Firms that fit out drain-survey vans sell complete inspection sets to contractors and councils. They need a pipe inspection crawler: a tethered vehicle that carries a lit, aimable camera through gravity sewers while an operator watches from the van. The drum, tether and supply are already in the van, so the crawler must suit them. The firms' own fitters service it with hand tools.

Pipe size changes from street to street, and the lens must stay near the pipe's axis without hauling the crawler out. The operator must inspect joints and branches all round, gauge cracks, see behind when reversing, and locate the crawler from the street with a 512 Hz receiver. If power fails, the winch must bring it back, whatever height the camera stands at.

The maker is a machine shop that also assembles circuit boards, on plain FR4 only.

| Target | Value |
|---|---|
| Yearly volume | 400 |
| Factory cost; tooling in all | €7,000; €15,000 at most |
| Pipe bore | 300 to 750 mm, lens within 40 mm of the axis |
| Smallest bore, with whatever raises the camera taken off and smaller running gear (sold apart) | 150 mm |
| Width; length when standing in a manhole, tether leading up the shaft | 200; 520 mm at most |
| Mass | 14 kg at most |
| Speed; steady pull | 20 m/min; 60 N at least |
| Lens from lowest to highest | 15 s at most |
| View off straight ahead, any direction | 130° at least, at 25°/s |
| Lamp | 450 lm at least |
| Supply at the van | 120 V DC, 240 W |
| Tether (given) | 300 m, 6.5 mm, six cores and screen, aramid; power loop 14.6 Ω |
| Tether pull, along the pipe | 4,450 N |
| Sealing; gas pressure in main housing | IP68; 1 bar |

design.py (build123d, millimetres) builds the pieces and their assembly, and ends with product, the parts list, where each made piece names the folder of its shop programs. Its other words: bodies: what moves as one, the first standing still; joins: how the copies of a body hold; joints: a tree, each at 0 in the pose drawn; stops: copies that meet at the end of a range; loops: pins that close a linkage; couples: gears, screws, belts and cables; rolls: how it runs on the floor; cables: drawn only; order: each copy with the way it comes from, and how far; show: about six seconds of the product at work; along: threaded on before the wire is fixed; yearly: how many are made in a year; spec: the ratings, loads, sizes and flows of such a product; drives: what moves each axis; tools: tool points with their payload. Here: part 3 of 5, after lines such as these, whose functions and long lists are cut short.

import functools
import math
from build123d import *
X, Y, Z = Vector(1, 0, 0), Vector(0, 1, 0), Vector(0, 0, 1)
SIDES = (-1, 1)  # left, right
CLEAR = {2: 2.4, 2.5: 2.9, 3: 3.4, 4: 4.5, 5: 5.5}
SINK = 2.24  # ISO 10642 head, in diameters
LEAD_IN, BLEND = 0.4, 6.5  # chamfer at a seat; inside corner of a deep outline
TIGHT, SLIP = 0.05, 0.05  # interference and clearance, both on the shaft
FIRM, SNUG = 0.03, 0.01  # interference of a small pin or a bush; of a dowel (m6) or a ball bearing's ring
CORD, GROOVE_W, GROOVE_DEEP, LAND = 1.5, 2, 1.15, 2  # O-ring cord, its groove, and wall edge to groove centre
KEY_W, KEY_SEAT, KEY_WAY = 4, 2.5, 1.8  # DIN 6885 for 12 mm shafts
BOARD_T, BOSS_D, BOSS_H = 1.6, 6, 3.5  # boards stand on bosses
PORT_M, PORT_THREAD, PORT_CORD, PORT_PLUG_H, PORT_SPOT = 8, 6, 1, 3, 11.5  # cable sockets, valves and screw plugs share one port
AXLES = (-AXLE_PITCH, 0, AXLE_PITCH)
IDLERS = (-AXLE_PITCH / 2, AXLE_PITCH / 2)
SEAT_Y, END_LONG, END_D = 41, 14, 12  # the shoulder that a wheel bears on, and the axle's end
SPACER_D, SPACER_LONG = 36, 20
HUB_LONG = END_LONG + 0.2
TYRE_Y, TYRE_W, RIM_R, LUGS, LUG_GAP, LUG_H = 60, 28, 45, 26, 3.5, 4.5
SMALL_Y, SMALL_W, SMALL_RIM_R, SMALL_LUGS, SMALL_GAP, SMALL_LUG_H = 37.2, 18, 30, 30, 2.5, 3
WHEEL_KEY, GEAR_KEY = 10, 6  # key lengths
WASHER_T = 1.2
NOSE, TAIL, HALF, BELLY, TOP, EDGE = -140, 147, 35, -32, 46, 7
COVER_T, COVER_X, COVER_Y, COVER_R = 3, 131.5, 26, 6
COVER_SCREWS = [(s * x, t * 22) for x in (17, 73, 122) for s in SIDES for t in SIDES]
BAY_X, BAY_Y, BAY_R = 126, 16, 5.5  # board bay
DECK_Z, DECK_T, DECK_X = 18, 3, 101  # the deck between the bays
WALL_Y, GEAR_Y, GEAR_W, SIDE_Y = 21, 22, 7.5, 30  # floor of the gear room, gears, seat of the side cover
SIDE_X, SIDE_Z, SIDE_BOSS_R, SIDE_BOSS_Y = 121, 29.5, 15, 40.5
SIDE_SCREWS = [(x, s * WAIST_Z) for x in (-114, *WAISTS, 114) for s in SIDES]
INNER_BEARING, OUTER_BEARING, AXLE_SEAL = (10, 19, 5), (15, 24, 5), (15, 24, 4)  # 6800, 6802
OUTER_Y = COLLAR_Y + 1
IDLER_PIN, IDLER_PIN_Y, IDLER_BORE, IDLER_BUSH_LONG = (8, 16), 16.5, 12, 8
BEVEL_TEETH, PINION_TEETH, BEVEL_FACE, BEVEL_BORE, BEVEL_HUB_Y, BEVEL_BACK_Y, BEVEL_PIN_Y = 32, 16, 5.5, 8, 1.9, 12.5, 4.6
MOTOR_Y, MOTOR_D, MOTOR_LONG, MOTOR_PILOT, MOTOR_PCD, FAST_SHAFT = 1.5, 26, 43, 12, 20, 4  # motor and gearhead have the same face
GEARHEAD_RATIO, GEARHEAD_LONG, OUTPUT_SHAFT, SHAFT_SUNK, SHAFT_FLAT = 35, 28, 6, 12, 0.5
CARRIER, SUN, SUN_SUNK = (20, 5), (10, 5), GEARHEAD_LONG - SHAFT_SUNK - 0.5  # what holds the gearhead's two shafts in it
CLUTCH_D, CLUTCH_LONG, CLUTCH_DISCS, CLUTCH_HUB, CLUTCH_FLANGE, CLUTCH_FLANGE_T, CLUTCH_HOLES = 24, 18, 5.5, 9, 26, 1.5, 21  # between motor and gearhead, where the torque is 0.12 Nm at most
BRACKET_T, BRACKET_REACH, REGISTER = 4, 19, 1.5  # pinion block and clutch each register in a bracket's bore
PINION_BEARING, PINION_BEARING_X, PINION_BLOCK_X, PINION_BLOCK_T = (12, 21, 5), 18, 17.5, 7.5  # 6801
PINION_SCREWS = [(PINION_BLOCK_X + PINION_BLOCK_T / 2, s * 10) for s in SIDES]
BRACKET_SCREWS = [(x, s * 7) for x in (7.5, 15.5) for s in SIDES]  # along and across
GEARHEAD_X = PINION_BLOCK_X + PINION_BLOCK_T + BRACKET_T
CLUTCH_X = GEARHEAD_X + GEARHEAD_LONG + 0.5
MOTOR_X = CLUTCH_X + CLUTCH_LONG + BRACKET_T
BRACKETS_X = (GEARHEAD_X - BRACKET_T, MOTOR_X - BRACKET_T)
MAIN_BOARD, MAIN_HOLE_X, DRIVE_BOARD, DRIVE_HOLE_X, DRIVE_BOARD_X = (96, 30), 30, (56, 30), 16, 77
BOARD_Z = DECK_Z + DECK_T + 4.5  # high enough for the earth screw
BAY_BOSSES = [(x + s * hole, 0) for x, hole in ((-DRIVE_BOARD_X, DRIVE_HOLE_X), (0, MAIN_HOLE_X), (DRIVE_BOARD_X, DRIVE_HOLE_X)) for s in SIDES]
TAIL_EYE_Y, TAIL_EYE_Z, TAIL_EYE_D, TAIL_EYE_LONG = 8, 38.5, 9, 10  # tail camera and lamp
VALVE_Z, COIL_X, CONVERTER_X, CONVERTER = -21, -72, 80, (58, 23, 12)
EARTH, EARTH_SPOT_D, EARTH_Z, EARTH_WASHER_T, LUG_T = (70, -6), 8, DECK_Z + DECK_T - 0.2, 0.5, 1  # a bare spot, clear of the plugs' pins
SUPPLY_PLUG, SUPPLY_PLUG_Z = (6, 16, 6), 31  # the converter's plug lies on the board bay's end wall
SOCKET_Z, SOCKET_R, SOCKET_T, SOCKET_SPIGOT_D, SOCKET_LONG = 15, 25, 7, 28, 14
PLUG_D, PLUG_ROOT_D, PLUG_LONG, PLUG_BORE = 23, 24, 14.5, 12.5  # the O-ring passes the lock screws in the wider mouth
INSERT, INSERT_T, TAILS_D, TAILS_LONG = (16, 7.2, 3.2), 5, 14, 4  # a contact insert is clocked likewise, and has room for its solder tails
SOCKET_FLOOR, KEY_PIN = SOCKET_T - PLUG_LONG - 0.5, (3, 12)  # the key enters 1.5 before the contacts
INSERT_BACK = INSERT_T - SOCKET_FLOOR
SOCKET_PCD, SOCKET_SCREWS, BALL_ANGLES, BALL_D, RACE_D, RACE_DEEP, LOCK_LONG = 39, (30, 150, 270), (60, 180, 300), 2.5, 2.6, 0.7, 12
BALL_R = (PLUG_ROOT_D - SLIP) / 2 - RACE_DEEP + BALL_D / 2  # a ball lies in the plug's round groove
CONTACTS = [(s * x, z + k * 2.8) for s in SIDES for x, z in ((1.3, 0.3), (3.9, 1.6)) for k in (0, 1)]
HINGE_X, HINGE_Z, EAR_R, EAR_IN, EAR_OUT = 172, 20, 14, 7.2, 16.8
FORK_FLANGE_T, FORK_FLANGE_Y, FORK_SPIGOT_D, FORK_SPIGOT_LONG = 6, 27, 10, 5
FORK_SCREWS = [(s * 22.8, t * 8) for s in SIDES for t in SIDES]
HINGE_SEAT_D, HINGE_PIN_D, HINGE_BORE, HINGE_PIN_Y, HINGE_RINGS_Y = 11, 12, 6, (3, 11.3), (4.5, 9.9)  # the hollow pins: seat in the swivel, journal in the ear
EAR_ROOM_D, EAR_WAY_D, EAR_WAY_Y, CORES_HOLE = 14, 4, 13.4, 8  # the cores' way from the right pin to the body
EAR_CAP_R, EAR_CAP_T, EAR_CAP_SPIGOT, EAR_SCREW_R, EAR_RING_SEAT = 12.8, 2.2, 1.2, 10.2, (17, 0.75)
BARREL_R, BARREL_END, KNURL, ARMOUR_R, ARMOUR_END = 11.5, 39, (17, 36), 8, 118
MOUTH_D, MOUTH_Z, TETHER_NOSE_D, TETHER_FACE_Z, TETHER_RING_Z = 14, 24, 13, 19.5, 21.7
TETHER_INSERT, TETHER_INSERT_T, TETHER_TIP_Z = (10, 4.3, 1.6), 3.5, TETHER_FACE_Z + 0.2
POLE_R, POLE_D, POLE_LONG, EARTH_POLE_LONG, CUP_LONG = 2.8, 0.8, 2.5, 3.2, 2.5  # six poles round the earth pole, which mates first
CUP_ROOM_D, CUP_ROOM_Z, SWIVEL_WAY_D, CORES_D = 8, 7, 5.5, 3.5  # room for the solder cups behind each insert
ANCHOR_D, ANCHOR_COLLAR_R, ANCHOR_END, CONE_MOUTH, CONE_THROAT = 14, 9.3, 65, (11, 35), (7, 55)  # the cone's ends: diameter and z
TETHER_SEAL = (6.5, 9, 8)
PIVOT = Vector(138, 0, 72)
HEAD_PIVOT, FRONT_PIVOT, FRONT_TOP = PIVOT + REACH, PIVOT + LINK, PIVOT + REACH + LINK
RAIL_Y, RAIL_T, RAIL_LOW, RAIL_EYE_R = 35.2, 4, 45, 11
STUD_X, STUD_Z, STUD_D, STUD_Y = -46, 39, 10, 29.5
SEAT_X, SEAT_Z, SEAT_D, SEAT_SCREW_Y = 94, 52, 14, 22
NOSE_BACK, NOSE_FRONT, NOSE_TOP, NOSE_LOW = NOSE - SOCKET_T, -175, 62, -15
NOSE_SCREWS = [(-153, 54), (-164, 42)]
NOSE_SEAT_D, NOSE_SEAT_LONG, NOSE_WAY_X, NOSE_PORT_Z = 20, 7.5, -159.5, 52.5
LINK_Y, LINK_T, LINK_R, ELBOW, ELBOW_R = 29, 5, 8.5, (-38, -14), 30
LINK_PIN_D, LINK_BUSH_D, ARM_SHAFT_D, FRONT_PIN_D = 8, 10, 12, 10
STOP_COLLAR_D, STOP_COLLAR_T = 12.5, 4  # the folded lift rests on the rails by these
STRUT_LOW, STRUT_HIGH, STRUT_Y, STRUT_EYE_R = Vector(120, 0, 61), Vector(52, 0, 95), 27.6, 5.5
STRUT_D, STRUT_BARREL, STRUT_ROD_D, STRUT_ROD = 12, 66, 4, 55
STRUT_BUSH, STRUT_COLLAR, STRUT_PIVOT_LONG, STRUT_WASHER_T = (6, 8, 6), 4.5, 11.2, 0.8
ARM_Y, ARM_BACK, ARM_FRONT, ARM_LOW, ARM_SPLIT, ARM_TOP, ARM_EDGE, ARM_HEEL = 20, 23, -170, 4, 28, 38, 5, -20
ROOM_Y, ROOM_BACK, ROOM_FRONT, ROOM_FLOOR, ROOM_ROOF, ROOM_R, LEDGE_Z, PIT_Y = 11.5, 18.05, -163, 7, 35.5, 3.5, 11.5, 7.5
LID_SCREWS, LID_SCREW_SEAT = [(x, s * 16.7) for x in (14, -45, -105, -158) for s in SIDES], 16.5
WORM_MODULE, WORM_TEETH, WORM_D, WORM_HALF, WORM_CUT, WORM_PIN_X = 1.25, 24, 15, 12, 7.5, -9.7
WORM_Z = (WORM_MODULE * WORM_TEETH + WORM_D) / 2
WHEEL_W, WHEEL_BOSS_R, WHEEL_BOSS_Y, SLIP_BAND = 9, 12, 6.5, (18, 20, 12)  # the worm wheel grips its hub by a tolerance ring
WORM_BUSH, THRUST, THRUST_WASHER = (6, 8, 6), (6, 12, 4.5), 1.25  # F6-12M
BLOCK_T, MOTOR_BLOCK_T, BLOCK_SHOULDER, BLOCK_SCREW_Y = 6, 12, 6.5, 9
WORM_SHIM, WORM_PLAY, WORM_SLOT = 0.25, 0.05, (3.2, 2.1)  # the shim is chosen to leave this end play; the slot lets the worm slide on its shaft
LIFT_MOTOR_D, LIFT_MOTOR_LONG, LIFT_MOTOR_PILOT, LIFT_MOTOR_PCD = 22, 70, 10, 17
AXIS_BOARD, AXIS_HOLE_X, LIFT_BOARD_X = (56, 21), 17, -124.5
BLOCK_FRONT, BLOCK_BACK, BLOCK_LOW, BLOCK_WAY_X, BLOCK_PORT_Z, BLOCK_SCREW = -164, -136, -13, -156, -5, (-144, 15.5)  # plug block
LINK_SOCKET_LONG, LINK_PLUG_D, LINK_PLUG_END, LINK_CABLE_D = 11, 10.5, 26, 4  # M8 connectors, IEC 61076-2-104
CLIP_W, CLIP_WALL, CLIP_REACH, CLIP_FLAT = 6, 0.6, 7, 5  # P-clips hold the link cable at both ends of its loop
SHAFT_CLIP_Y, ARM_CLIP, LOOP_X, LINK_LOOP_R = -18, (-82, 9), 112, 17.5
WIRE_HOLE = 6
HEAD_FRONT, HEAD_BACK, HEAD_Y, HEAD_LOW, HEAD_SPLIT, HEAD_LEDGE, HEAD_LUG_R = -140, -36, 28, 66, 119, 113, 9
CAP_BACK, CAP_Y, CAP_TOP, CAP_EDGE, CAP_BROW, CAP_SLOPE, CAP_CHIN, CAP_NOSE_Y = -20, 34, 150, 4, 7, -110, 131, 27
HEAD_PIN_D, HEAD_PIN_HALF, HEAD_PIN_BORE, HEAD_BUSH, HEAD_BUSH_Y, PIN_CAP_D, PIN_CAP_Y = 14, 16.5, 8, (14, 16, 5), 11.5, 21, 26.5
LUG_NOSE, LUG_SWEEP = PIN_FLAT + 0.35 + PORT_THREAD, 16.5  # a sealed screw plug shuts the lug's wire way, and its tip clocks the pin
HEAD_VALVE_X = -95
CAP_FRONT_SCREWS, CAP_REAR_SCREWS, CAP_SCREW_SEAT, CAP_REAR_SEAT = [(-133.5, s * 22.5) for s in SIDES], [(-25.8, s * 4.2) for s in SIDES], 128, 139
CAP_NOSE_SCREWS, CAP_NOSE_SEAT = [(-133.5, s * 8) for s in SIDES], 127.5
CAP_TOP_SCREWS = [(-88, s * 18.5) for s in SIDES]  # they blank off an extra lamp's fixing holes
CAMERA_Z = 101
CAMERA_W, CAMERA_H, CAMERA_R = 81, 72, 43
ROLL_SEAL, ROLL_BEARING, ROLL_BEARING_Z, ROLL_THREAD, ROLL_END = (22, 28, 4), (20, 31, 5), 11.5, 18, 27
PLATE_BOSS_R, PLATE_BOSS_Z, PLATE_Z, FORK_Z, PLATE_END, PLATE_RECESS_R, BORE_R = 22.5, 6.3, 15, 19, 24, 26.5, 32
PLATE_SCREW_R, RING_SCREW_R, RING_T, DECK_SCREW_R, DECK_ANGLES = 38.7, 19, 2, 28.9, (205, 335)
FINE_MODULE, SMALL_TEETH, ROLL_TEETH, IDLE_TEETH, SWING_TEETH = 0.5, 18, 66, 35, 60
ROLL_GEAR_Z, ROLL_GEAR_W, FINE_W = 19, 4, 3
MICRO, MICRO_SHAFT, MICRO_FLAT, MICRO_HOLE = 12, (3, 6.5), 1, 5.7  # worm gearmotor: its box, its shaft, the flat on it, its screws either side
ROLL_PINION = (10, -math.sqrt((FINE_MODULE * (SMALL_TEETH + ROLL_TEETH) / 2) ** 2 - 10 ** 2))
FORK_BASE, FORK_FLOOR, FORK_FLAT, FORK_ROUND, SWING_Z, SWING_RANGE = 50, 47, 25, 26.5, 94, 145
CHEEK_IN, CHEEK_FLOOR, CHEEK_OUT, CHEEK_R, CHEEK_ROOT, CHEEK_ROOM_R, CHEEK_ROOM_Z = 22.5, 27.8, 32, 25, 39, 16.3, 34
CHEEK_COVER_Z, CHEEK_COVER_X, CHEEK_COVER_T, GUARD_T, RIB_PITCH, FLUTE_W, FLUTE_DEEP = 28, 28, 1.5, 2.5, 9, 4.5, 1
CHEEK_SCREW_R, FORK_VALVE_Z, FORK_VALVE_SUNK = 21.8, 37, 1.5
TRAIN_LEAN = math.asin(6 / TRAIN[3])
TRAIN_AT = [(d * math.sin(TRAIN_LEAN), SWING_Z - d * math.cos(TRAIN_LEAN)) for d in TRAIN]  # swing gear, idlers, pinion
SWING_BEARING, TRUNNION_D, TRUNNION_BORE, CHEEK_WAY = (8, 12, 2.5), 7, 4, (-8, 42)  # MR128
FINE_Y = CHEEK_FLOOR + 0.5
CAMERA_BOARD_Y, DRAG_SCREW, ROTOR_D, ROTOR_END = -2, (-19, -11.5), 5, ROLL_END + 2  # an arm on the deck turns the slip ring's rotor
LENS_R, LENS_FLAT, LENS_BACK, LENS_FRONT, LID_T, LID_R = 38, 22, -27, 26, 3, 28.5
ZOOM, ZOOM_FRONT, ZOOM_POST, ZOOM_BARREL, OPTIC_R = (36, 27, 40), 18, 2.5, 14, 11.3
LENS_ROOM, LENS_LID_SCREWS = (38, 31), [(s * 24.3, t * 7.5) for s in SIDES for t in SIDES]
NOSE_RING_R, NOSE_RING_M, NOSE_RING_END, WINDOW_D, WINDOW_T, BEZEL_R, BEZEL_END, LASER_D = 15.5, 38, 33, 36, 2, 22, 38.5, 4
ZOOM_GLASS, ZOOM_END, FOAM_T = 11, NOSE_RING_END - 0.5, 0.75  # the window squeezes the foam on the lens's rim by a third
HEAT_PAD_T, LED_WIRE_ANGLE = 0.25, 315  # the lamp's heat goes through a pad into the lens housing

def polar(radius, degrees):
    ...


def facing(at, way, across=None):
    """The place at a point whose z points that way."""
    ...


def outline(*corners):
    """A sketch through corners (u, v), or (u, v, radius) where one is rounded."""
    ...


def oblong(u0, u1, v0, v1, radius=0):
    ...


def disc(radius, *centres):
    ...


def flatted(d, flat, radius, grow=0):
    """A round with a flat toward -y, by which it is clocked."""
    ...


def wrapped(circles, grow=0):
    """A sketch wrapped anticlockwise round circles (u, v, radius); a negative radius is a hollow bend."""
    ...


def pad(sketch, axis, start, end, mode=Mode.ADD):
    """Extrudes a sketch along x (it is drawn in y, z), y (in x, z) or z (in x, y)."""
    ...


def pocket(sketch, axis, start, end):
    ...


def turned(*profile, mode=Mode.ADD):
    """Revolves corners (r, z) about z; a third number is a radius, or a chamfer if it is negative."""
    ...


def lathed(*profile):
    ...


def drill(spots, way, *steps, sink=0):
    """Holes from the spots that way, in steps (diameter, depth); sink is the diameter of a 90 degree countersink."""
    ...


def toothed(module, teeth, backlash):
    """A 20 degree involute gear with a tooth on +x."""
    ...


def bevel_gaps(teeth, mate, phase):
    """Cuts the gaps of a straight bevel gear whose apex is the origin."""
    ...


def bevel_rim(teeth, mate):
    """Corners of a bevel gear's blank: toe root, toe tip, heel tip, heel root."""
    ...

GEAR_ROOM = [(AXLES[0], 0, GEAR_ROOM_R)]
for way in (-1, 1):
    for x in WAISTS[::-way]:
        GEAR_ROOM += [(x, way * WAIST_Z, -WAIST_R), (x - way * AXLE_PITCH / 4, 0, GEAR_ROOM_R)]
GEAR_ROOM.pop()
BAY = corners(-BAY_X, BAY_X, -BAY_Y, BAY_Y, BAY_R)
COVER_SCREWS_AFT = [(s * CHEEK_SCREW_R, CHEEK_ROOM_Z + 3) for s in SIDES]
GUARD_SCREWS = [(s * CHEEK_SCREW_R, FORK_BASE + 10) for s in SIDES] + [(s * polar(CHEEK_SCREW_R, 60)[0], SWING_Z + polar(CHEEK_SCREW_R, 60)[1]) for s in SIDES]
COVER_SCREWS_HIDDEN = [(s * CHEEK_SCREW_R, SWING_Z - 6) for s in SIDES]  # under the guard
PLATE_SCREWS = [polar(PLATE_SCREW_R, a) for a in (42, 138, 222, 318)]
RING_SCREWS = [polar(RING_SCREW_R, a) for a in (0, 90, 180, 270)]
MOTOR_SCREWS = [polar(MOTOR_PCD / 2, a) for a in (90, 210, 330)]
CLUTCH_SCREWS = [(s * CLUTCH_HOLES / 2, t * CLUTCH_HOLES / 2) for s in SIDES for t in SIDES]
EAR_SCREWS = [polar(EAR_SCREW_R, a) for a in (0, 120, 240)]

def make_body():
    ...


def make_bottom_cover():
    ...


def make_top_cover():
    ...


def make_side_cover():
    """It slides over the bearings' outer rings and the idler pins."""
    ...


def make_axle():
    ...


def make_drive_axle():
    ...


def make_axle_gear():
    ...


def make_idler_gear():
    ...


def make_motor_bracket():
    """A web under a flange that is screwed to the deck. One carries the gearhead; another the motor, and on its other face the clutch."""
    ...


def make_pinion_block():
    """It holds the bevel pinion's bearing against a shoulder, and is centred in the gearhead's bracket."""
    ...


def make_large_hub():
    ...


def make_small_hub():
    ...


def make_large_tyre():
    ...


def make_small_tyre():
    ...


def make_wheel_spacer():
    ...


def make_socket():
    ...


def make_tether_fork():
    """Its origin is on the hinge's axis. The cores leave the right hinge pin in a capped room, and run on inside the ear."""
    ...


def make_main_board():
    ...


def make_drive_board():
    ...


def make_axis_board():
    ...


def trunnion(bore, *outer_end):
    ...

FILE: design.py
def make_swing_shaft():
    seat = (TRUNNION_D + FIRM) / 2
    return trunnion(0, (seat, FINE_Y), (seat, FINE_Y + FINE_W, -0.3), (0, FINE_Y + FINE_W))


def make_swing_sleeve():
    return trunnion(TRUNNION_BORE, (TRUNNION_BORE / 2, FINE_Y))


def lamp_ring(thickness):
    with BuildPart() as p:
        pad(disc(NOSE_RING_R - 0.2), "z", 0, thickness)
        drill([(0, 0, 0)], Z, (ZOOM_BARREL + 0.5, thickness))
        drill([(s * OPTIC_R, 0, 0) for s in SIDES], Z, (LASER_D + 0.2, thickness))
        drill([(0, s * OPTIC_R, 0) for s in SIDES], Z, (2.2, thickness))
    return p.part


def make_led_board():
    return lamp_ring(BOARD_T)


def make_heat_pad():
    """Glass-reinforced silicone of 3.5 W/mK; it insulates the lamp board's copper from the housing."""
    with BuildPart() as p:
        add(lamp_ring(HEAT_PAD_T))
        drill([(*polar(OPTIC_R, LED_WIRE_ANGLE), 0)], Z, (WIRE_HOLE, HEAT_PAD_T))
    return p.part


# ================================================================ bought parts
@functools.cache
def screw(standard, d, length):
    """Its origin is the face that bears on the work, or the top of a countersunk or headless screw; the shank points to -z."""
    tip = ((0, -length), (d / 2, -length, -0.1 * d))
    cap, button = {2: 3.8, 2.5: 4.5, 3: 5.5, 4: 7}.get(d, 0) / 2, 0.95 * d
    head = {"ISO4762": ((d / 2, 0), (cap, 0), (cap, d, -0.08 * d), (0, d)),
            "ISO10642": ((d / 2, -(SINK - 1) * d / 2), (SINK * d / 2, 0), (0, 0)),
            "ISO7380": ((d / 2, 0), (button, 0), (button, 0.36 * d, 0.3 * d), (0.4 * d, 0.55 * d), (0, 0.55 * d)),
            "ISO4026": ((d / 2, 0), (0, 0))}[standard]
    with BuildPart() as p:
        turned(*tip, *head)
        hex_socket({"ISO4762": 0.8, "ISO4026": 0.5}.get(standard, 0.63) * d, head[-1][1], 0.42 * d)
    return p.part


def hex_socket(across, top, depth):
    pocket(outline(*(polar(across / math.sqrt(3), a) for a in range(0, 360, 60))), "z", top, top - depth)


def tube(bore, outside, length, start=0):
    return lathed((bore / 2, start), (outside / 2, start), (outside / 2, start + length), (bore / 2, start + length))


def bush(bore, outside, length):
    return tube(bore, outside + FIRM, length)


def spring_pin(d, length):
    return tube(d / 3, d + FIRM, length)


def ball_screw_end(length, proud):
    """A headless M4 screw with a captive ball in its end; the ball's tip is z = 0."""
    with BuildPart() as p:
        turned((0, proud), (2, proud, -0.4), (2, length), (0, length))
        with Locations((0, 0, BALL_D / 2)):
            Sphere(BALL_D / 2)
        hex_socket(2, length, 2)
    return p.part


def sleeve(bore, outside, length):
    """A rubber sleeve round a cable, a little larger than its hole."""
    return tube(bore + 0.1, outside + 0.6, length)


def dowel(d, length):
    return lathed((0, 0), (d / 2, 0, -0.1 * d), (d / 2, length, -0.1 * d), (0, length))


def inner_ring(bore, outside, width):
    return tube(bore, bore + 0.32 * (outside - bore), width)


def outer_ring(bore, outside, width):
    r = (bore + 0.32 * (outside - bore)) / 2 + 0.25
    return lathed((r, 0), (outside / 2, 0, -0.2), (outside / 2, width, -0.2), (r, width))


def lip_seal(shaft, outside, width):
    lip, back = shaft / 2 - 0.15, shaft / 2 + 0.7
    return lathed((back + 0.6, 0), (outside / 2 + 0.1, 0), (outside / 2 + 0.1, width), (lip, width), (back, 0.65 * width), (lip, 0.3 * width))


def flanged_bush():
    r = (LINK_BUSH_D + FIRM) / 2
    return lathed((LINK_PIN_D / 2, -1), (7.5, -1), (7.5, 0), (r, 0), (r, LINK_T), (LINK_PIN_D / 2, LINK_T))


def o_ring(bore, cord=CORD):
    with BuildPart() as p:
        Torus((bore + cord) / 2, cord / 2)
    return p.part


def bore_ring(d, cord=CORD):
    """The O-ring that seals a spigot in a bore of this size."""
    return o_ring(round(d - 5 * cord / 3, 1), cord)


def laid_ring(circles):
    """An O-ring as it lies in the groove round a room; z = 0 is the joint face."""
    path = wrapped(circles, LAND).faces()[0].outer_wire().translate((0, 0, CORD / 2 - GROOVE_DEEP))
    with BuildPart() as p:
        with BuildSketch(Plane(origin=path @ 0, x_dir=Z, z_dir=path % 0)):
            Circle(CORD / 2)
        sweep(path=path)
    return p.part


def key(length):
    with BuildPart() as p:
        with BuildSketch(Plane.YZ.offset(END_D / 2 - KEY_SEAT)):
            SlotOverall(length, KEY_W, rotation=90)
        extrude(amount=KEY_W)
    return p.part


def bevel_wheel():
    toe_root, toe_tip, heel_tip, heel_root = bevel_rim(BEVEL_TEETH, PINION_TEETH)
    hub, back = BEVEL_HUB_Y - MOTOR_Y, BEVEL_BACK_Y - MOTOR_Y
    with BuildPart() as p:
        turned((BEVEL_BORE / 2, hub), (7, hub), (7, toe_root[1]), toe_root, toe_tip, heel_tip, heel_root, (heel_root[0] - 2, back), (BEVEL_BORE / 2, back))
        bevel_gaps(BEVEL_TEETH, PINION_TEETH, 0.5)
        drill([(0, -8, BEVEL_PIN_Y - MOTOR_Y)], Y, (3, 16))
    return p.part


def bevel_pinion():
    toe_root, toe_tip, heel_tip, heel_root = bevel_rim(PINION_TEETH, BEVEL_TEETH)
    bore, journal, end = OUTPUT_SHAFT / 2 + 0.01, (PINION_BEARING[0] + SNUG) / 2, PINION_BEARING_X + PINION_BEARING[2]
    with BuildPart() as p:
        turned((bore, toe_root[1]), toe_root, toe_tip, heel_tip, heel_root, (heel_root[0], PINION_BEARING_X), (journal, PINION_BEARING_X), (journal, end, -0.3), (bore, end))
        bevel_gaps(PINION_TEETH, BEVEL_TEETH, 0)
        shaft_flat(OUTPUT_SHAFT, toe_root[1], end, Mode.ADD)
    return p.part


def can(d, length, pilot, pilot_long, shaft, spots, size):
    """The case of a motor or gearhead. Its face is z = 0, and its body lies behind."""
    with BuildPart() as p:
        turned((0, -length), (d / 2, -length, -0.6), (d / 2, 0, -0.4), (pilot / 2 - 0.02, 0), (pilot / 2 - 0.02, pilot_long), (shaft / 2 + 0.03, pilot_long), (shaft / 2 + 0.03, -SHAFT_SUNK), (0, -SHAFT_SUNK))
        drill([(u, v, 0) for u, v in spots], -Z, (size, 6))
    return p.part


def gearhead():
    with BuildPart() as p:
        add(can(MOTOR_D, GEARHEAD_LONG, MOTOR_PILOT, 2, OUTPUT_SHAFT, MOTOR_SCREWS, 2.5))
        drill([(0, 0, -GEARHEAD_LONG)], Z, (FAST_SHAFT + 0.06, GEARHEAD_LONG - SHAFT_SUNK))
        for (d, long), start in ((CARRIER, -SHAFT_SUNK), (SUN, SUN_SUNK - SUN[1] - GEARHEAD_LONG)):
            pocket(disc(d / 2 + 0.1), "z", start - 0.05, start + long + 0.05)
    return p.part


def shaft_flat(d, start, end, mode=Mode.SUBTRACT):
    pad(oblong(d / 2 - SHAFT_FLAT, d / 2 + SHAFT_FLAT, -2, 2), "z", start, end, mode)


def motor_shaft(d, length, flat_from=None, pin_at=None, sunk=SHAFT_SUNK, collar=None):
    with BuildPart() as p:
        turned((0, -sunk), (d / 2, -sunk), (d / 2, length, -0.3), (0, length))
        if collar:
            pad(disc(collar[0] / 2), "z", -sunk, collar[1] - sunk)
        if pin_at:
            drill([(0, -d, pin_at)], Y, (2, 2 * d))
        else:
            shaft_flat(d, flat_from, length)
    return p.part


def clutch_field():
    """The coil's pot, on a square flange; its screws stand outside it. z = 0 is the armature's back."""
    bore, pilot, flange = CLUTCH_HUB / 2 + 0.05, (MOTOR_PILOT - SLIP) / 2, CLUTCH_LONG - CLUTCH_FLANGE_T
    with BuildPart() as p:
        turned((bore, CLUTCH_DISCS + 0.2), (CLUTCH_D / 2, CLUTCH_DISCS + 0.2), (CLUTCH_D / 2, CLUTCH_LONG), (pilot, CLUTCH_LONG), (pilot, CLUTCH_LONG + REGISTER, -0.3), (bore, CLUTCH_LONG + REGISTER))
        pad(oblong(-CLUTCH_FLANGE / 2, CLUTCH_FLANGE / 2, -CLUTCH_FLANGE / 2, CLUTCH_FLANGE / 2, 2.5) - disc(CLUTCH_D / 2 - 1), "z", flange, CLUTCH_LONG)
        drill([(u, v, flange) for u, v in CLUTCH_SCREWS], Z, (CLEAR[2], CLUTCH_FLANGE_T))
    return p.part


def clutch_rotor():
    """The rotor on the motor's shaft and the armature on the gearhead's, as they turn when they are engaged"""
    bore = FAST_SHAFT / 2 + 0.01
    with BuildPart() as p:
        turned((bore, 0), (CLUTCH_D / 2, 0, -0.3), (CLUTCH_D / 2, CLUTCH_DISCS), (CLUTCH_HUB / 2, CLUTCH_DISCS), (CLUTCH_HUB / 2, CLUTCH_LONG), (bore, CLUTCH_LONG))
        shaft_flat(FAST_SHAFT, 0, CLUTCH_LONG, Mode.ADD)
    return p.part


def worm():
    lead, tip, root = math.pi * WORM_MODULE, WORM_D / 2 + WORM_MODULE, WORM_D / 2 - 1.25 * WORM_MODULE
    half = lambda r: lead / 4 + 0.01 + (r - WORM_D / 2) * math.tan(math.radians(20))
    with BuildPart() as groove:
        section = Plane.XZ.location * outline((root, -half(root)), (tip + 0.2, -half(tip + 0.2)), (tip + 0.2, half(tip + 0.2)), (root, half(root)))
        sweep(section, path=Edge.make_helix(lead, lead, WORM_D / 2), is_frenet=True)
    with BuildPart() as p:
        r = OUTPUT_SHAFT / 2 + 0.01
        turned((r, -WORM_HALF), (5.5, -WORM_HALF), (5.5, -WORM_CUT), (tip, -WORM_CUT), (tip, WORM_CUT), (r, WORM_CUT))
        for k in range(-3, 3):
            add(Pos(0, 0, k * lead) * groove.part, mode=Mode.SUBTRACT)
        with BuildSketch(mode=Mode.PRIVATE) as slot:
            with Locations((0, WORM_PIN_X)):
                SlotOverall(*WORM_SLOT, rotation=90)
        pocket(slot.sketch, "y", -WORM_D, WORM_D)
    return p.part


def worm_wheel():
    twist = math.degrees(WHEEL_W * (WORM_MODULE / WORM_D) / (WORM_MODULE * WORM_TEETH / 2))
    teeth = toothed(WORM_MODULE, WORM_TEETH, 0.08).faces()[0]
    with BuildPart() as p:
        loft([Location((0, 0, s * WHEEL_W / 2), (0, 0, s * twist / 2)) * teeth for s in SIDES], ruled=True)
        pad(disc(WHEEL_BOSS_R), "z", -WHEEL_BOSS_Y, WHEEL_BOSS_Y)
        drill([(0, 0, -WHEEL_BOSS_Y)], Z, (SLIP_BAND[1], 2 * WHEEL_BOSS_Y), sink=SLIP_BAND[1] + 2 * LEAD_IN)
    return p.part


def strut_end(*profile):
    """An eye about x, and what runs from it along z."""
    with BuildPart() as p:
        turned(*profile)
        pad(disc(STRUT_EYE_R), "x", -STRUT_BUSH[2] / 2, STRUT_BUSH[2] / 2)
        drill([(-STRUT_BUSH[2], 0, 0)], X, (STRUT_BUSH[1], 2 * STRUT_BUSH[2]))
    return p.part


def micro_motor():
    with BuildPart() as p:
        pad(oblong(-8, 8, -MICRO / 2, MICRO / 2, 1), "z", -MICRO, 0)
        pad(disc(MICRO / 2 - 0.2, (0, -MICRO / 2)), "x", -24, -8)
        drill([(0, 0, 0)], -Z, (MICRO_SHAFT[0] + 0.08, 8))
        drill([(s * MICRO_HOLE, 0, 0) for s in SIDES], -Z, (2, 4.5))
    return p.part


def micro_shaft():
    (d, end), less = MICRO_SHAFT, 0.015
    with BuildPart() as p:
        turned((0, -8), (d / 2 - less, -8), (d / 2 - less, end, -0.3), (0, end))
        pocket(oblong(MICRO_FLAT - less, d, -d, d), "z", end - FINE_W - 0.2, end)
    return p.part


def contacts(shape, thickness, spots, pin_d, pins):
    """A contact insert; its pins stand on z = thickness, and a negative length gives the sockets in z = 0."""
    with BuildPart() as p:
        pad(flatted(*shape, -0.02), "z", 0, thickness)
        if pins > 0:
            pad(disc(pin_d / 2, *spots), "z", thickness, thickness + pins)
        else:
            pocket(disc(pin_d / 2, *spots), "z", 0, -pins)
    return p.part


def tether_contacts(way):
    """The tether's insert with pins (1) or sockets (-1), and its solder cups."""
    face, back = (TETHER_INSERT_T, 0)[::way]
    poles = [polar(POLE_R, a) for a in range(0, 360, 60)]
    with BuildPart() as p:
        add(contacts(TETHER_INSERT, TETHER_INSERT_T, poles, POLE_D, way * POLE_LONG))
        pad(disc(POLE_D / 2), "z", face, face + EARTH_POLE_LONG, Mode.ADD if way > 0 else Mode.SUBTRACT)
        pad(disc(POLE_D / 2 + 0.1, (0, 0), *poles), "z", back, back - way * CUP_LONG)
    return p.part


def eye(d, length, glass):
    """A sealed camera or lamp; its face is z = 0."""
    r = d / 2 - 0.02
    return lathed((0, -length), (r, -length, -0.3), (r, 0.5, -0.3), (glass / 2 + 0.6, 0.5), (glass / 2, -0.5), (0, -0.5))


def port_stem(bore):
    """Corners of a fitting's thread, and of the recess for the O-ring under its head."""
    r, deep = PORT_M / 2, 0.77 * PORT_CORD
    return (bore / 2, -PORT_THREAD), (r, -PORT_THREAD), (r, deep), (r + 1.25 * PORT_CORD, deep), (r + 1.25 * PORT_CORD, 0)


def link_socket():
    with BuildPart() as p:
        turned(*port_stem(4.1), (5.45, 0), (5.45, 3), (PORT_M / 2, 3), (PORT_M / 2, LINK_SOCKET_LONG, -0.4), (2.05, LINK_SOCKET_LONG))
        pad(outline(*(polar(6.35, a) for a in range(0, 360, 60))) - disc(5.35), "z", 0, 3)
    return p.part


def link_plug():
    """The coupling nut and the grip that is moulded on the cable; z = 0 is its socket's seat."""
    r, bore, nut = LINK_PLUG_D / 2, LINK_CABLE_D / 2 + 0.05, LINK_SOCKET_LONG + 3
    return lathed((PORT_M / 2, 5), (r, 5, -0.4), (r, nut, -0.4), (r - 0.7, nut), (r - 0.7, LINK_PLUG_END - 5), (bore + 1, LINK_PLUG_END), (bore, LINK_PLUG_END), (bore, LINK_SOCKET_LONG), (PORT_M / 2, LINK_SOCKET_LONG))


def cable_clip():
    """It stands on z = 0; the cable runs along x."""
    r = LINK_CABLE_D / 2 + CLIP_WALL
    with BuildPart() as p:
        pad(disc(r, (0, r)) + oblong(0, CLIP_REACH + CLIP_W / 2, 0, 2 * CLIP_WALL) - disc(LINK_CABLE_D / 2 - 0.02, (0, r)), "x", -CLIP_W / 2, CLIP_W / 2)
        drill([(0, CLIP_REACH, 0)], Z, (3.2, 2 * CLIP_WALL))
    return p.part


def supply_plug(side):
    """One half of a plug that lies along y."""
    wide, long, high = SUPPLY_PLUG
    with BuildPart() as p:
        pad(oblong(-wide / 2, wide / 2, -high / 2, high / 2, 0.5), "y", 0, side * long / 2)
    return p.part


def port_plug(height):
    with BuildPart() as p:
        turned(*port_stem(0), (5.6, 0), (5.6, height, 1), (0, height))
        hex_socket(4, height, 3)
    return p.part


def earth_lug():
    with BuildPart() as p:
        pad(wrapped([(0, 0, 3), (7, 0, 1.5)]) - disc(1.6), "z", 0, LUG_T)
    return p.part


def zoom_block():
    face = ZOOM_FRONT - ZOOM_POST
    with BuildPart() as p:
        pad(oblong(-ZOOM[0] / 2, ZOOM[0] / 2, -ZOOM[1] / 2, ZOOM[1] / 2, 4.5), "z", ZOOM_FRONT - ZOOM[2], face)
        pad(disc(2.1, *[(0, s * OPTIC_R) for s in SIDES]), "z", face, ZOOM_FRONT)
        turned((0, face), (ZOOM_BARREL / 2, face), (ZOOM_BARREL / 2, ZOOM_END), (ZOOM_GLASS / 2, ZOOM_END), (ZOOM_GLASS / 2 - 0.5, ZOOM_END - 1.5), (0, ZOOM_END - 1))
        drill([(0, s * OPTIC_R, ZOOM_FRONT) for s in SIDES], -Z, (2, 6))
    return p.part


def armour():
    """A smooth ferrule is crimped on the anchor; the flexible ribs follow."""
    start, turns, bore = BARREL_END + 0.3, 13, CONE_THROAT[0] / 2
    step = (ARMOUR_END - ANCHOR_END) / turns
    ribs = [corner for k in range(turns) for corner in ((ARMOUR_R - 0.5, ANCHOR_END + k * step), (ARMOUR_R, ANCHOR_END + (k + 0.2) * step), (ARMOUR_R, ANCHOR_END + (k + 0.8) * step))]
    return lathed((ANCHOR_D / 2, start), (ARMOUR_R, start, -0.3), (ARMOUR_R, ANCHOR_END - 0.2 * step), *ribs, (ARMOUR_R - 0.5, ARMOUR_END), (bore, ARMOUR_END), (bore, ANCHOR_END), (ANCHOR_D / 2, ANCHOR_END))


def fanned(back, way):
    """Corners of the room that solder cups and cores take up in the resin behind an insert."""
    cups = POLE_R + POLE_D / 2 + 0.2
    return (CORES_D / 2 + 0.05, back + way * (CUP_LONG + 4)), (cups, back + way * CUP_LONG), (cups, back)


def swivel_potting():
    """It keeps the carriage's gas in when the tether is off, and holds the cores clear of the metal."""
    back, r, neck, end = TETHER_FACE_Z - TETHER_INSERT_T, CUP_ROOM_D / 2 - 0.02, SWIVEL_WAY_D / 2 - 0.02, HINGE_SEAT_D / 2 + 0.1
    return lathed(*fanned(back, -1), (r, back), (r, CUP_ROOM_Z), (neck, CUP_ROOM_Z), (neck, end), (CORES_D / 2 + 0.05, end))


def tether_potting():
    """It fills plug and cone round the cores; the jacket ends at the cone's throat."""
    back, cores, jacket = TETHER_TIP_Z + TETHER_INSERT_T, CORES_D / 2 + 0.05, (TETHER_SEAL[0] + 0.1) / 2
    bore, mouth, throat = (d / 2 - 0.02 for d in (CUP_ROOM_D, CONE_MOUTH[0], CONE_THROAT[0]))
    return lathed(*fanned(back, 1), (bore, back), (bore, CONE_MOUTH[1]), (mouth, CONE_MOUTH[1]), (throat, CONE_THROAT[1]), (jacket, CONE_THROAT[1]), (jacket, CONE_THROAT[1] - 1), (cores, CONE_THROAT[1] - 1))


def converter():
    with BuildPart() as p:
        pad(oblong(-CONVERTER[0] / 2, CONVERTER[0] / 2, -CONVERTER[1] / 2, CONVERTER[1] / 2, 1), "z", 0.05, CONVERTER[2])
    return p.part


def coil():
    with BuildPart() as p:
        pad(oblong(-7, 7, 0.05, 12, 2), "x", -30, 30)
    return p.part


# ================================================================ places
def out(side, x=0, y=0, z=0):
    """A place on one side, its z pointing outward."""
    return facing((x, side * y, z), Y * side, X * side)


def meshed(turn, teeth, toward, mate):
    """How far a gear is turned to mesh with one that is itself turned so far and sees it in that direction."""
    return toward + 180 + ((toward - turn) * teeth + 180) / mate


def up(z):
    return Pos(0, 0, z)


FLIP = Rot(180, 0, 0)
ACROSS = Rot(-90, 0, 0)  # z to y
ALL_AXLES = [out(s, x) for s in SIDES for x in AXLES]
END_AXLES = [out(s, x) for s in SIDES for x in AXLES[::2]]
MID_AXLES = [out(s) for s in SIDES]
ALL_IDLERS = [out(s, x) for s in SIDES for x in IDLERS]
HALVES = [Rot(0, 0, 180), Rot(0, 0, 0)]  # the left drive lies forward, the right one aft
DRIVES = [half * facing((0, MOTOR_Y, 0), X, Y) for half in HALVES]
SOCKETS = [facing((NOSE, 0, SOCKET_Z), -X, -Y), facing((HEAD_FRONT, 0, CAMERA_Z), -X, -Y)]
NOSE_PLUG, CAMERA = (socket * up(SOCKET_T) for socket in SOCKETS)
HINGE = Vector(HINGE_X, 0, HINGE_Z)
TETHER = facing(HINGE, X, Y)
ARM = Pos(PIVOT)
SHAFT = facing(PIVOT, Y, -X)

WORM_ENDS = [ARM * facing((s * WORM_HALF, 0, WORM_Z), X * s, Y * s) for s in SIDES]
LIFT_MOTOR = ARM * facing((-WORM_HALF - MOTOR_BLOCK_T, 0, WORM_Z), X, -Z)
LIFT_MOTOR_SCREWS = [(s * LIFT_MOTOR_PCD / 2, 0) for s in SIDES]
LIFT_BOARD = ARM * Pos(LIFT_BOARD_X, 0, ROOM_FLOOR + BOSS_H)
CAMERA_BOARD = CAMERA * facing((0, CAMERA_BOARD_Y, FORK_FLOOR - BOSS_H), -Z, X)
MAIN_BOARD_AT, DRIVE_BOARDS = up(BOARD_Z), [half * Pos(DRIVE_BOARD_X, 0, BOARD_Z) for half in HALVES]
STRUT_WAY = (STRUT_LOW - STRUT_HIGH).normalized()
LENS = CAMERA * up(SWING_Z)
CHEEKS = [CAMERA * facing((0, s * CHEEK_OUT, 0), Y * s, X * -s) for s in SIDES]
TRUNNIONS = [LENS * facing((0, 0, 0), Y * s, Z) for s in SIDES]
MICROS = [CAMERA * facing((*ROLL_PINION, PLATE_END + RING_T), -Z, X), CAMERA * facing((TRAIN_AT[3][0], FORK_FLAT, TRAIN_AT[3][1]), Y, X)]
TRAIN_TEETH, TRAIN_TURNS = (SWING_TEETH, IDLE_TEETH, IDLE_TEETH, SMALL_TEETH), [0]
for teeth, mate in zip(TRAIN_TEETH, TRAIN_TEETH[1:]):
    TRAIN_TURNS.append(meshed(TRAIN_TURNS[-1], teeth, 180 - math.degrees(TRAIN_LEAN), mate))
TRAIN_GEARS = [CAMERA * facing((x, FINE_Y, z), Y, Z) * Rot(0, 0, turn) for (x, z), turn in zip(TRAIN_AT, TRAIN_TURNS)]
ROLL_PINION_AT = CAMERA * Pos(*ROLL_PINION, ROLL_GEAR_Z + 0.6) * Rot(0, 0, meshed(0, ROLL_TEETH, math.degrees(math.atan2(*ROLL_PINION[::-1])), SMALL_TEETH))
PINIONS = [ROLL_PINION_AT, TRAIN_GEARS[3]]
EARS = [facing(HINGE, Y * s, X) for s in SIDES]
SUPPLY_AT = Vector(BAY_X - SUPPLY_PLUG[0] / 2 - 0.05, 0, SUPPLY_PLUG_Z)
THRUSTS = [WORM_ENDS[0], WORM_ENDS[1] * up(-THRUST[2])]
LINK_PORTS = [facing((NOSE_BACK, 0, NOSE_PORT_Z), X, Y), ARM * facing((BLOCK_BACK, 0, BLOCK_PORT_Z), X, Y)]
LINK_CLIPS = [Pos(FRONT_PIVOT + (0, SHAFT_CLIP_Y, CLIP_FLAT)), ARM * Pos(*ARM_CLIP, ARM_LOW) * Rot(0, 180, 0)]
VALVE = facing((NOSE, 0, VALVE_Z), -X)
WAY_PLUGS = [Pos(NOSE_WAY_X, 0, NOSE_LOW + PORT_PLUG_H) * FLIP, facing(HEAD_PIVOT - X * LUG_NOSE, -X)]
FLAT_VALVES = [Pos(HEAD_VALVE_X, 0, HEAD_LOW + PORT_PLUG_H) * FLIP, CAMERA * facing((CAMERA_W / 2 - FORK_VALVE_SUNK, 0, FORK_VALVE_Z), X)]
HEAD_PIN = facing(HEAD_PIVOT, Y, X)


def beside(point, side, y, inward=False):
    """A place at y on the level axis through a point, its z pointing outward."""
    return out(side, point.X, y, point.Z) * (FLIP if inward else Pos())


def plate(y, at=Vector()):
    """The place of a flat piece that stands upright with its right face at y."""
    return facing(at + Y * y, -Y, X)


STRUT_PIVOTS = [place for s in SIDES for place in (beside(STRUT_HIGH, s, ARM_Y), beside(STRUT_LOW, s, RAIL_Y, True))]

# Every screw: its standard, size and length, and its places.
SCREWS = {
    "Top cover screw": ("ISO10642", 3, 8, [Pos(x, y, TOP) for x, y in COVER_SCREWS]),
    "Bottom cover screw": ("ISO10642", 3, 8, [Pos(x, y, BELLY) * FLIP for x, y in COVER_SCREWS]),
    "Side cover screw": ("ISO10642", 3, 10, [out(s, x, HALF, z) for s in SIDES for x, z in SIDE_SCREWS]),
    "Bracket screw": ("ISO10642", 3, 8, [half * Pos(start + x, y, DECK_Z + DECK_T) for half in HALVES for start in BRACKETS_X for x, y in BRACKET_SCREWS]),
    "Pinion block screw": ("ISO10642", 3, 8, [half * Pos(x, y, DECK_Z + DECK_T) for half in HALVES for x, y in PINION_SCREWS]),
    "Earth screw": ("ISO7380", 3, 5, [Pos(*EARTH, EARTH_Z + EARTH_WASHER_T + LUG_T)]),
    "Motor screw": ("ISO10642", 2.5, 8, [drive * Pos(u, v, start) * FLIP for drive in DRIVES for start in BRACKETS_X for u, v in MOTOR_SCREWS]),
    "Clutch screw": ("ISO4762", 2, 5, [drive * Pos(u, v, BRACKETS_X[1] - CLUTCH_FLANGE_T) * FLIP for drive in DRIVES for u, v in CLUTCH_SCREWS]),
    "Board screw": ("ISO7380", 2.5, 5, [Pos(x, y, BOARD_Z + BOARD_T) for x, y in BAY_BOSSES] + [place * Pos(s * AXIS_HOLE_X, 0, BOARD_T) for place in (LIFT_BOARD, CAMERA_BOARD) for s in SIDES]),
    "Socket screw": ("ISO10642", 3, 12, [socket * Pos(*polar(SOCKET_PCD / 2, a), SOCKET_T) for socket in SOCKETS for a in SOCKET_SCREWS]),
    "Ear cap screw": ("ISO10642", 2, 6, [ear * Pos(x, y, EAR_OUT + EAR_CAP_T) for ear in EARS for x, y in EAR_SCREWS]),
    "Clip screw": ("ISO7380", 3, 6, [clip * Pos(0, CLIP_REACH, 2 * CLIP_WALL) for clip in LINK_CLIPS]),
    "Fork screw": ("ISO4762", 4, 16, [facing((TAIL + FORK_FLANGE_T, y, HINGE_Z + z), X) for y, z in FORK_SCREWS]),
    "Seat screw": ("ISO4762", 4, 16, [Pos(SEAT_X, s * SEAT_SCREW_Y, SEAT_Z) for s in SIDES]),
    "Large wheel screw": ("ISO7380", 5, 30, [place * up(SEAT_Y + SPACER_LONG + HUB_LONG + WASHER_T) for place in END_AXLES]),
    "Small wheel screw": ("ISO7380", 5, 12, [place * up(SEAT_Y + HUB_LONG + WASHER_T) for place in MID_AXLES]),
    "Nose screw": ("ISO7380", 4, 10, [out(s, x, RAIL_Y + RAIL_T, z) for s in SIDES for x, z in NOSE_SCREWS]),
    "Stud screw": ("ISO4762", 4, 16, [out(s, STUD_X, RAIL_Y + RAIL_T, STUD_Z) for s in SIDES]),
    "Mount screw": ("ISO4762", 4, 8, [out(s, SEAT_X, RAIL_Y + RAIL_T, SEAT_Z) for s in SIDES]),
    "Arm shaft screw": ("ISO7380", 5, 10, [beside(FRONT_PIVOT, s, RAIL_Y + RAIL_T) for s in SIDES]),
    "Lift shaft screw": ("ISO7380", 5, 10, [beside(PIVOT, s, RAIL_Y + RAIL_T + WASHER_T) for s in SIDES]),
    "Front pin screw": ("ISO7380", 5, 12, [beside(FRONT_TOP, s, LINK_Y + LINK_T + 0.1 + STOP_COLLAR_T) for s in SIDES]),
    "Head pin screw": ("ISO4762", 4, 8, [beside(HEAD_PIVOT, -1, HEAD_PIN_HALF)]),
    "Strut screw": ("ISO7380", 4, 16, [place * up(STRUT_PIVOT_LONG + STRUT_WASHER_T) for place in STRUT_PIVOTS]),
    "Lift motor screw": ("ISO7380", 2, 16, [LIFT_MOTOR * Pos(u, v, MOTOR_BLOCK_T) for u, v in LIFT_MOTOR_SCREWS]),
    "Worm block screw": ("ISO4762", 2.5, 25, [ARM * Pos(s * (WORM_HALF + BLOCK_T / 2), t * BLOCK_SCREW_Y, WORM_Z + BLOCK_SHOULDER) for s in SIDES for t in SIDES]),
    "Arm lid screw": ("ISO4762", 2.5, 16, [ARM * Pos(x, y, LID_SCREW_SEAT) * FLIP for x, y in LID_SCREWS]),
    "Plug block screw": ("ISO10642", 3, 25, [ARM * Pos(BLOCK_SCREW[0], s * BLOCK_SCREW[1], BLOCK_LOW) * FLIP for s in SIDES]),
    "Cap front screw": ("ISO4762", 3, 16, [Pos(x, y, CAP_SCREW_SEAT) for x, y in CAP_FRONT_SCREWS]),
    "Cap rear screw": ("ISO4762", 3, 25, [Pos(x, y, CAP_REAR_SEAT) for x, y in CAP_REAR_SCREWS]),
    "Cap nose screw": ("ISO4762", 2.5, 12, [Pos(x, y, CAP_NOSE_SEAT) for x, y in CAP_NOSE_SCREWS]),
    "Cap top screw": ("ISO10642", 3, 6, [Pos(x, y, CAP_TOP) for x, y in CAP_TOP_SCREWS]),
    "Roll plate screw": ("ISO10642", 2.5, 10, [CAMERA * Pos(x, y, PLATE_Z) * FLIP for x, y in PLATE_SCREWS]),
    "Ring screw": ("ISO10642", 2, 6, [CAMERA * Pos(x, y, ROLL_BEARING_Z + ROLL_BEARING[2] + RING_T) for x, y in RING_SCREWS]),
    "Deck screw": ("ISO4762", 2, 6, [CAMERA * Pos(*polar(DECK_SCREW_R, a), PLATE_END + RING_T) for a in DECK_ANGLES]),
    "Roll gear screw": ("ISO4026", 2, 3, [CAMERA * facing((0, ROLL_THREAD / 2 + 3, (ROLL_GEAR_Z + ROLL_GEAR_W + ROLL_END) / 2), Y)]),
    "Camera motor screw": ("ISO10642", 2, 6, [place * Pos(s * MICRO_HOLE, 0, wall) for place, wall in zip(MICROS, (RING_T, CHEEK_FLOOR - FORK_FLAT)) for s in SIDES]),
    "Drag screw": ("ISO4762", 2, 5, [CAMERA * Pos(*DRAG_SCREW, ROTOR_END)]),
    "Cheek cover screw": ("ISO10642", 2, 5, [cheek * Pos(x, y, CHEEK_COVER_T) for cheek in CHEEKS for x, y in COVER_SCREWS_HIDDEN]),
    "Cheek screw": ("ISO10642", 2, 8, [cheek * Pos(x, y, CHEEK_COVER_T + GUARD_T) for cheek in CHEEKS for x, y in COVER_SCREWS_AFT + GUARD_SCREWS]),
    "Lens lid screw": ("ISO10642", 2, 8, [LENS * Pos(x, y, LENS_BACK - LID_T) * FLIP for x, y in LENS_LID_SCREWS]),
    "Zoom screw": ("ISO4762", 2, 14, [LENS * Pos(0, s * OPTIC_R, LENS_FRONT + HEAT_PAD_T + BOARD_T) for s in SIDES]),
}


def each(places, piece):
    return [place * piece for place in places]


def screws(name):
    *size, places = SCREWS[name]
    return each(places, screw(*size))


if __name__ == "__main__":
    rod_r = STRUT_ROD_D / 2
    assembly = Compound(children=[
        Pos() * make_body(),  # Body-1
        up(TOP - COVER_T) * make_top_cover(),  # Top cover-1
        up(BELLY + COVER_T) * FLIP * make_bottom_cover(),  # Bottom cover-1
        *each([up(TOP - COVER_T), up(BELLY + COVER_T) * FLIP], laid_ring(BAY)),  # Cover ring
        *each(MID_AXLES, make_side_cover()),  # Side cover
        *each([out(s, y=SIDE_Y) for s in SIDES], laid_ring(GEAR_ROOM)),  # Side ring
        *each(END_AXLES, make_axle()),  # Axle
        *each(MID_AXLES, make_drive_axle()),  # Drive axle
        *each([a * up(GEAR_Y) for a in ALL_AXLES], make_axle_gear()),  # Axle gear
        *each([a * up(GEAR_Y + GEAR_W / 2) for a in ALL_AXLES], key(GEAR_KEY)),  # Gear key
        *each([a * up(WALL_Y - INNER_BEARING[2]) for a in ALL_AXLES], outer_ring(*INNER_BEARING)),  # Body bearing outer
        *each([a * up(WALL_Y - INNER_BEARING[2]) for a in ALL_AXLES], inner_ring(*INNER_BEARING)),  # Body bearing inner
        *each([a * up(OUTER_Y) for a in ALL_AXLES], outer_ring(*OUTER_BEARING)),  # Cover bearing outer
        *each([a * up(OUTER_Y) for a in ALL_AXLES], inner_ring(*OUTER_BEARING)),  # Cover bearing inner
        *each([a * up(SIDE_BOSS_Y - AXLE_SEAL[2]) for a in ALL_AXLES], lip_seal(*AXLE_SEAL)),  # Axle seal
        *each([a * up(GEAR_Y) for a in ALL_IDLERS], make_idler_gear()),  # Idler gear
        *each([a * up(GEAR_Y + (GEAR_W - IDLER_BUSH_LONG) / 2) for a in ALL_IDLERS], bush(IDLER_PIN[0] + SLIP, IDLER_BORE, IDLER_BUSH_LONG)),  # Idler bush
        *each([a * up(WALL_Y) for a in ALL_IDLERS], tube(IDLER_PIN[0] + 0.1, 14, 0.5)),  # Idler shim
        *each([a * up(IDLER_PIN_Y) for a in ALL_IDLERS], dowel(IDLER_PIN[0] + SNUG, IDLER_PIN[1])),  # Idler pin
        *each([a * up(MOTOR_Y) for a in MID_AXLES], bevel_wheel()),  # Bevel wheel
        *each([a * Pos(0, -7, BEVEL_PIN_Y) * ACROSS for a in MID_AXLES], spring_pin(3, 14)),  # Bevel pin
        *each(DRIVES, bevel_pinion()),  # Bevel pinion
        *each([d * up(PINION_BEARING_X) for d in DRIVES], outer_ring(*PINION_BEARING)),  # Pinion bearing outer
        *each([d * up(PINION_BEARING_X) for d in DRIVES], inner_ring(*PINION_BEARING)),  # Pinion bearing inner
        *each([d * Pos(-MOTOR_Y, 0, PINION_BLOCK_X) for d in DRIVES], make_pinion_block()),  # Pinion block
        *each([d * Pos(-MOTOR_Y, 0, start) for d in DRIVES for start in BRACKETS_X], make_motor_bracket()),  # Motor bracket
        *each([d * up(GEARHEAD_X) * Rot(0, 180, 0) for d in DRIVES], gearhead()),  # Gearhead
        *each([d * up(GEARHEAD_X) * FLIP for d in DRIVES], motor_shaft(OUTPUT_SHAFT, GEARHEAD_X - PINION_BEARING_X + 6, BRACKET_T, collar=CARRIER)),  # Gearhead output
        *each([d * up(GEARHEAD_X + GEARHEAD_LONG) for d in DRIVES], motor_shaft(FAST_SHAFT, CLUTCH_DISCS, 0.2, sunk=SUN_SUNK, collar=SUN)),  # Gearhead input
        *each([d * up(CLUTCH_X) for d in DRIVES], clutch_field()),  # Clutch field
        *each([d * up(CLUTCH_X) for d in DRIVES], clutch_rotor()),  # Clutch rotor
        *each([d * up(MOTOR_X) * Rot(0, 180, 0) for d in DRIVES], can(MOTOR_D, MOTOR_LONG, MOTOR_PILOT, 2, FAST_SHAFT, MOTOR_SCREWS, 2.5)),  # Drive motor
        *each([d * up(MOTOR_X) * FLIP for d in DRIVES], motor_shaft(FAST_SHAFT, MOTOR_X - CLUTCH_X - CLUTCH_DISCS - 0.5, BRACKET_T - 0.2)),  # Drive motor shaft
        *each([a * up(SEAT_Y) for a in END_AXLES], make_wheel_spacer()),  # Wheel spacer
        *each([a * up(SEAT_Y + END_LONG / 2) for a in ALL_AXLES] + [a * up(SEAT_Y + SPACER_LONG + END_LONG / 2) for a in END_AXLES], key(WHEEL_KEY)),  # Wheel key
        *each(END_AXLES, make_large_hub()),  # Large hub
        *each([a * up(TYRE_Y + TYRE_W / 2) for a in END_AXLES], make_large_tyre()),  # Large tyre
        *each(MID_AXLES, make_small_hub()),  # Small hub
        *each([a * up(SMALL_Y + SMALL_W / 2) for a in MID_AXLES], make_small_tyre()),  # Small tyre
        *each([place * up(-WASHER_T) for name in ("Large wheel screw", "Small wheel screw", "Lift shaft screw") for place in SCREWS[name][3]], tube(5.3, 15, WASHER_T)),  # Wide washer
        MAIN_BOARD_AT * make_main_board(),  # Main board-1
        *each(DRIVE_BOARDS, make_drive_board()),  # Drive board
        *each([LIFT_BOARD, CAMERA_BOARD], make_axis_board()),  # Axis board
        Pos(COIL_X, 0, BELLY + COVER_T) * coil(),  # Locating coil-1
        Pos(CONVERTER_X, 0, BELLY + COVER_T) * converter(),  # Converter-1
        Pos(SUPPLY_AT) * supply_plug(1),  # Supply socket-1
        Pos(SUPPLY_AT) * supply_plug(-1),  # Supply plug-1
        Pos(*EARTH, EARTH_Z) * tube(3.2, 6, EARTH_WASHER_T),  # Earth washer-1
        Pos(*EARTH, EARTH_Z + EARTH_WASHER_T) * earth_lug(),  # Earth lug-1
        VALVE * port_plug(6.5),  # Fill valve-1
        *each(WAY_PLUGS, port_plug(PORT_PLUG_H)),  # Way plug
        *each(FLAT_VALVES, port_plug(PORT_PLUG_H)),  # Flat valve
        *each([place * up(0.27 * PORT_CORD) for place in (*LINK_PORTS, VALVE, WAY_PLUGS[0], *FLAT_VALVES, WAY_PLUGS[1])], o_ring(PORT_M, PORT_CORD)),  # Port ring
        facing((TAIL, -TAIL_EYE_Y, TAIL_EYE_Z), X) * eye(TAIL_EYE_D, TAIL_EYE_LONG, 4),  # Tail camera-1
        facing((TAIL, TAIL_EYE_Y, TAIL_EYE_Z), X) * eye(TAIL_EYE_D, TAIL_EYE_LONG, 6),  # Tail lamp-1
        *each(SOCKETS, make_socket()),  # Socket
        *each([s * up(-4) for s in SOCKETS], bore_ring(SOCKET_SPIGOT_D)),  # Socket ring
        *each([s * up(-INSERT_BACK) for s in SOCKETS], contacts(INSERT, INSERT_T, CONTACTS, 1, 4)),  # Socket contacts
        *each([s * Pos(SOCKET_PCD / 2, 0, 0) for s in SOCKETS], dowel(KEY_PIN[0] + SNUG, KEY_PIN[1])),  # Key pin
        *each([s * facing((*polar(BALL_R - BALL_D / 2, a), SOCKET_T / 2), (*polar(1, a), 0)) for s in SOCKETS for a in BALL_ANGLES], ball_screw_end(LOCK_LONG, 0.8)),  # Lock screw
        *each([p * up(-PLUG_LONG) for p in (NOSE_PLUG, CAMERA)], contacts(INSERT, INSERT_T, CONTACTS, 1, -4)),  # Plug contacts
        *each([p * up(6.5 - PLUG_LONG) for p in (NOSE_PLUG, CAMERA)], bore_ring(PLUG_D)),  # Plug ring
        Pos(HINGE) * make_tether_fork(),  # Tether fork-1
        facing((TAIL + GROOVE_DEEP - CORD / 2, EAR_WAY_Y, HINGE_Z), X) * o_ring(FORK_SPIGOT_D + 2.5),  # Tether fork ring-1
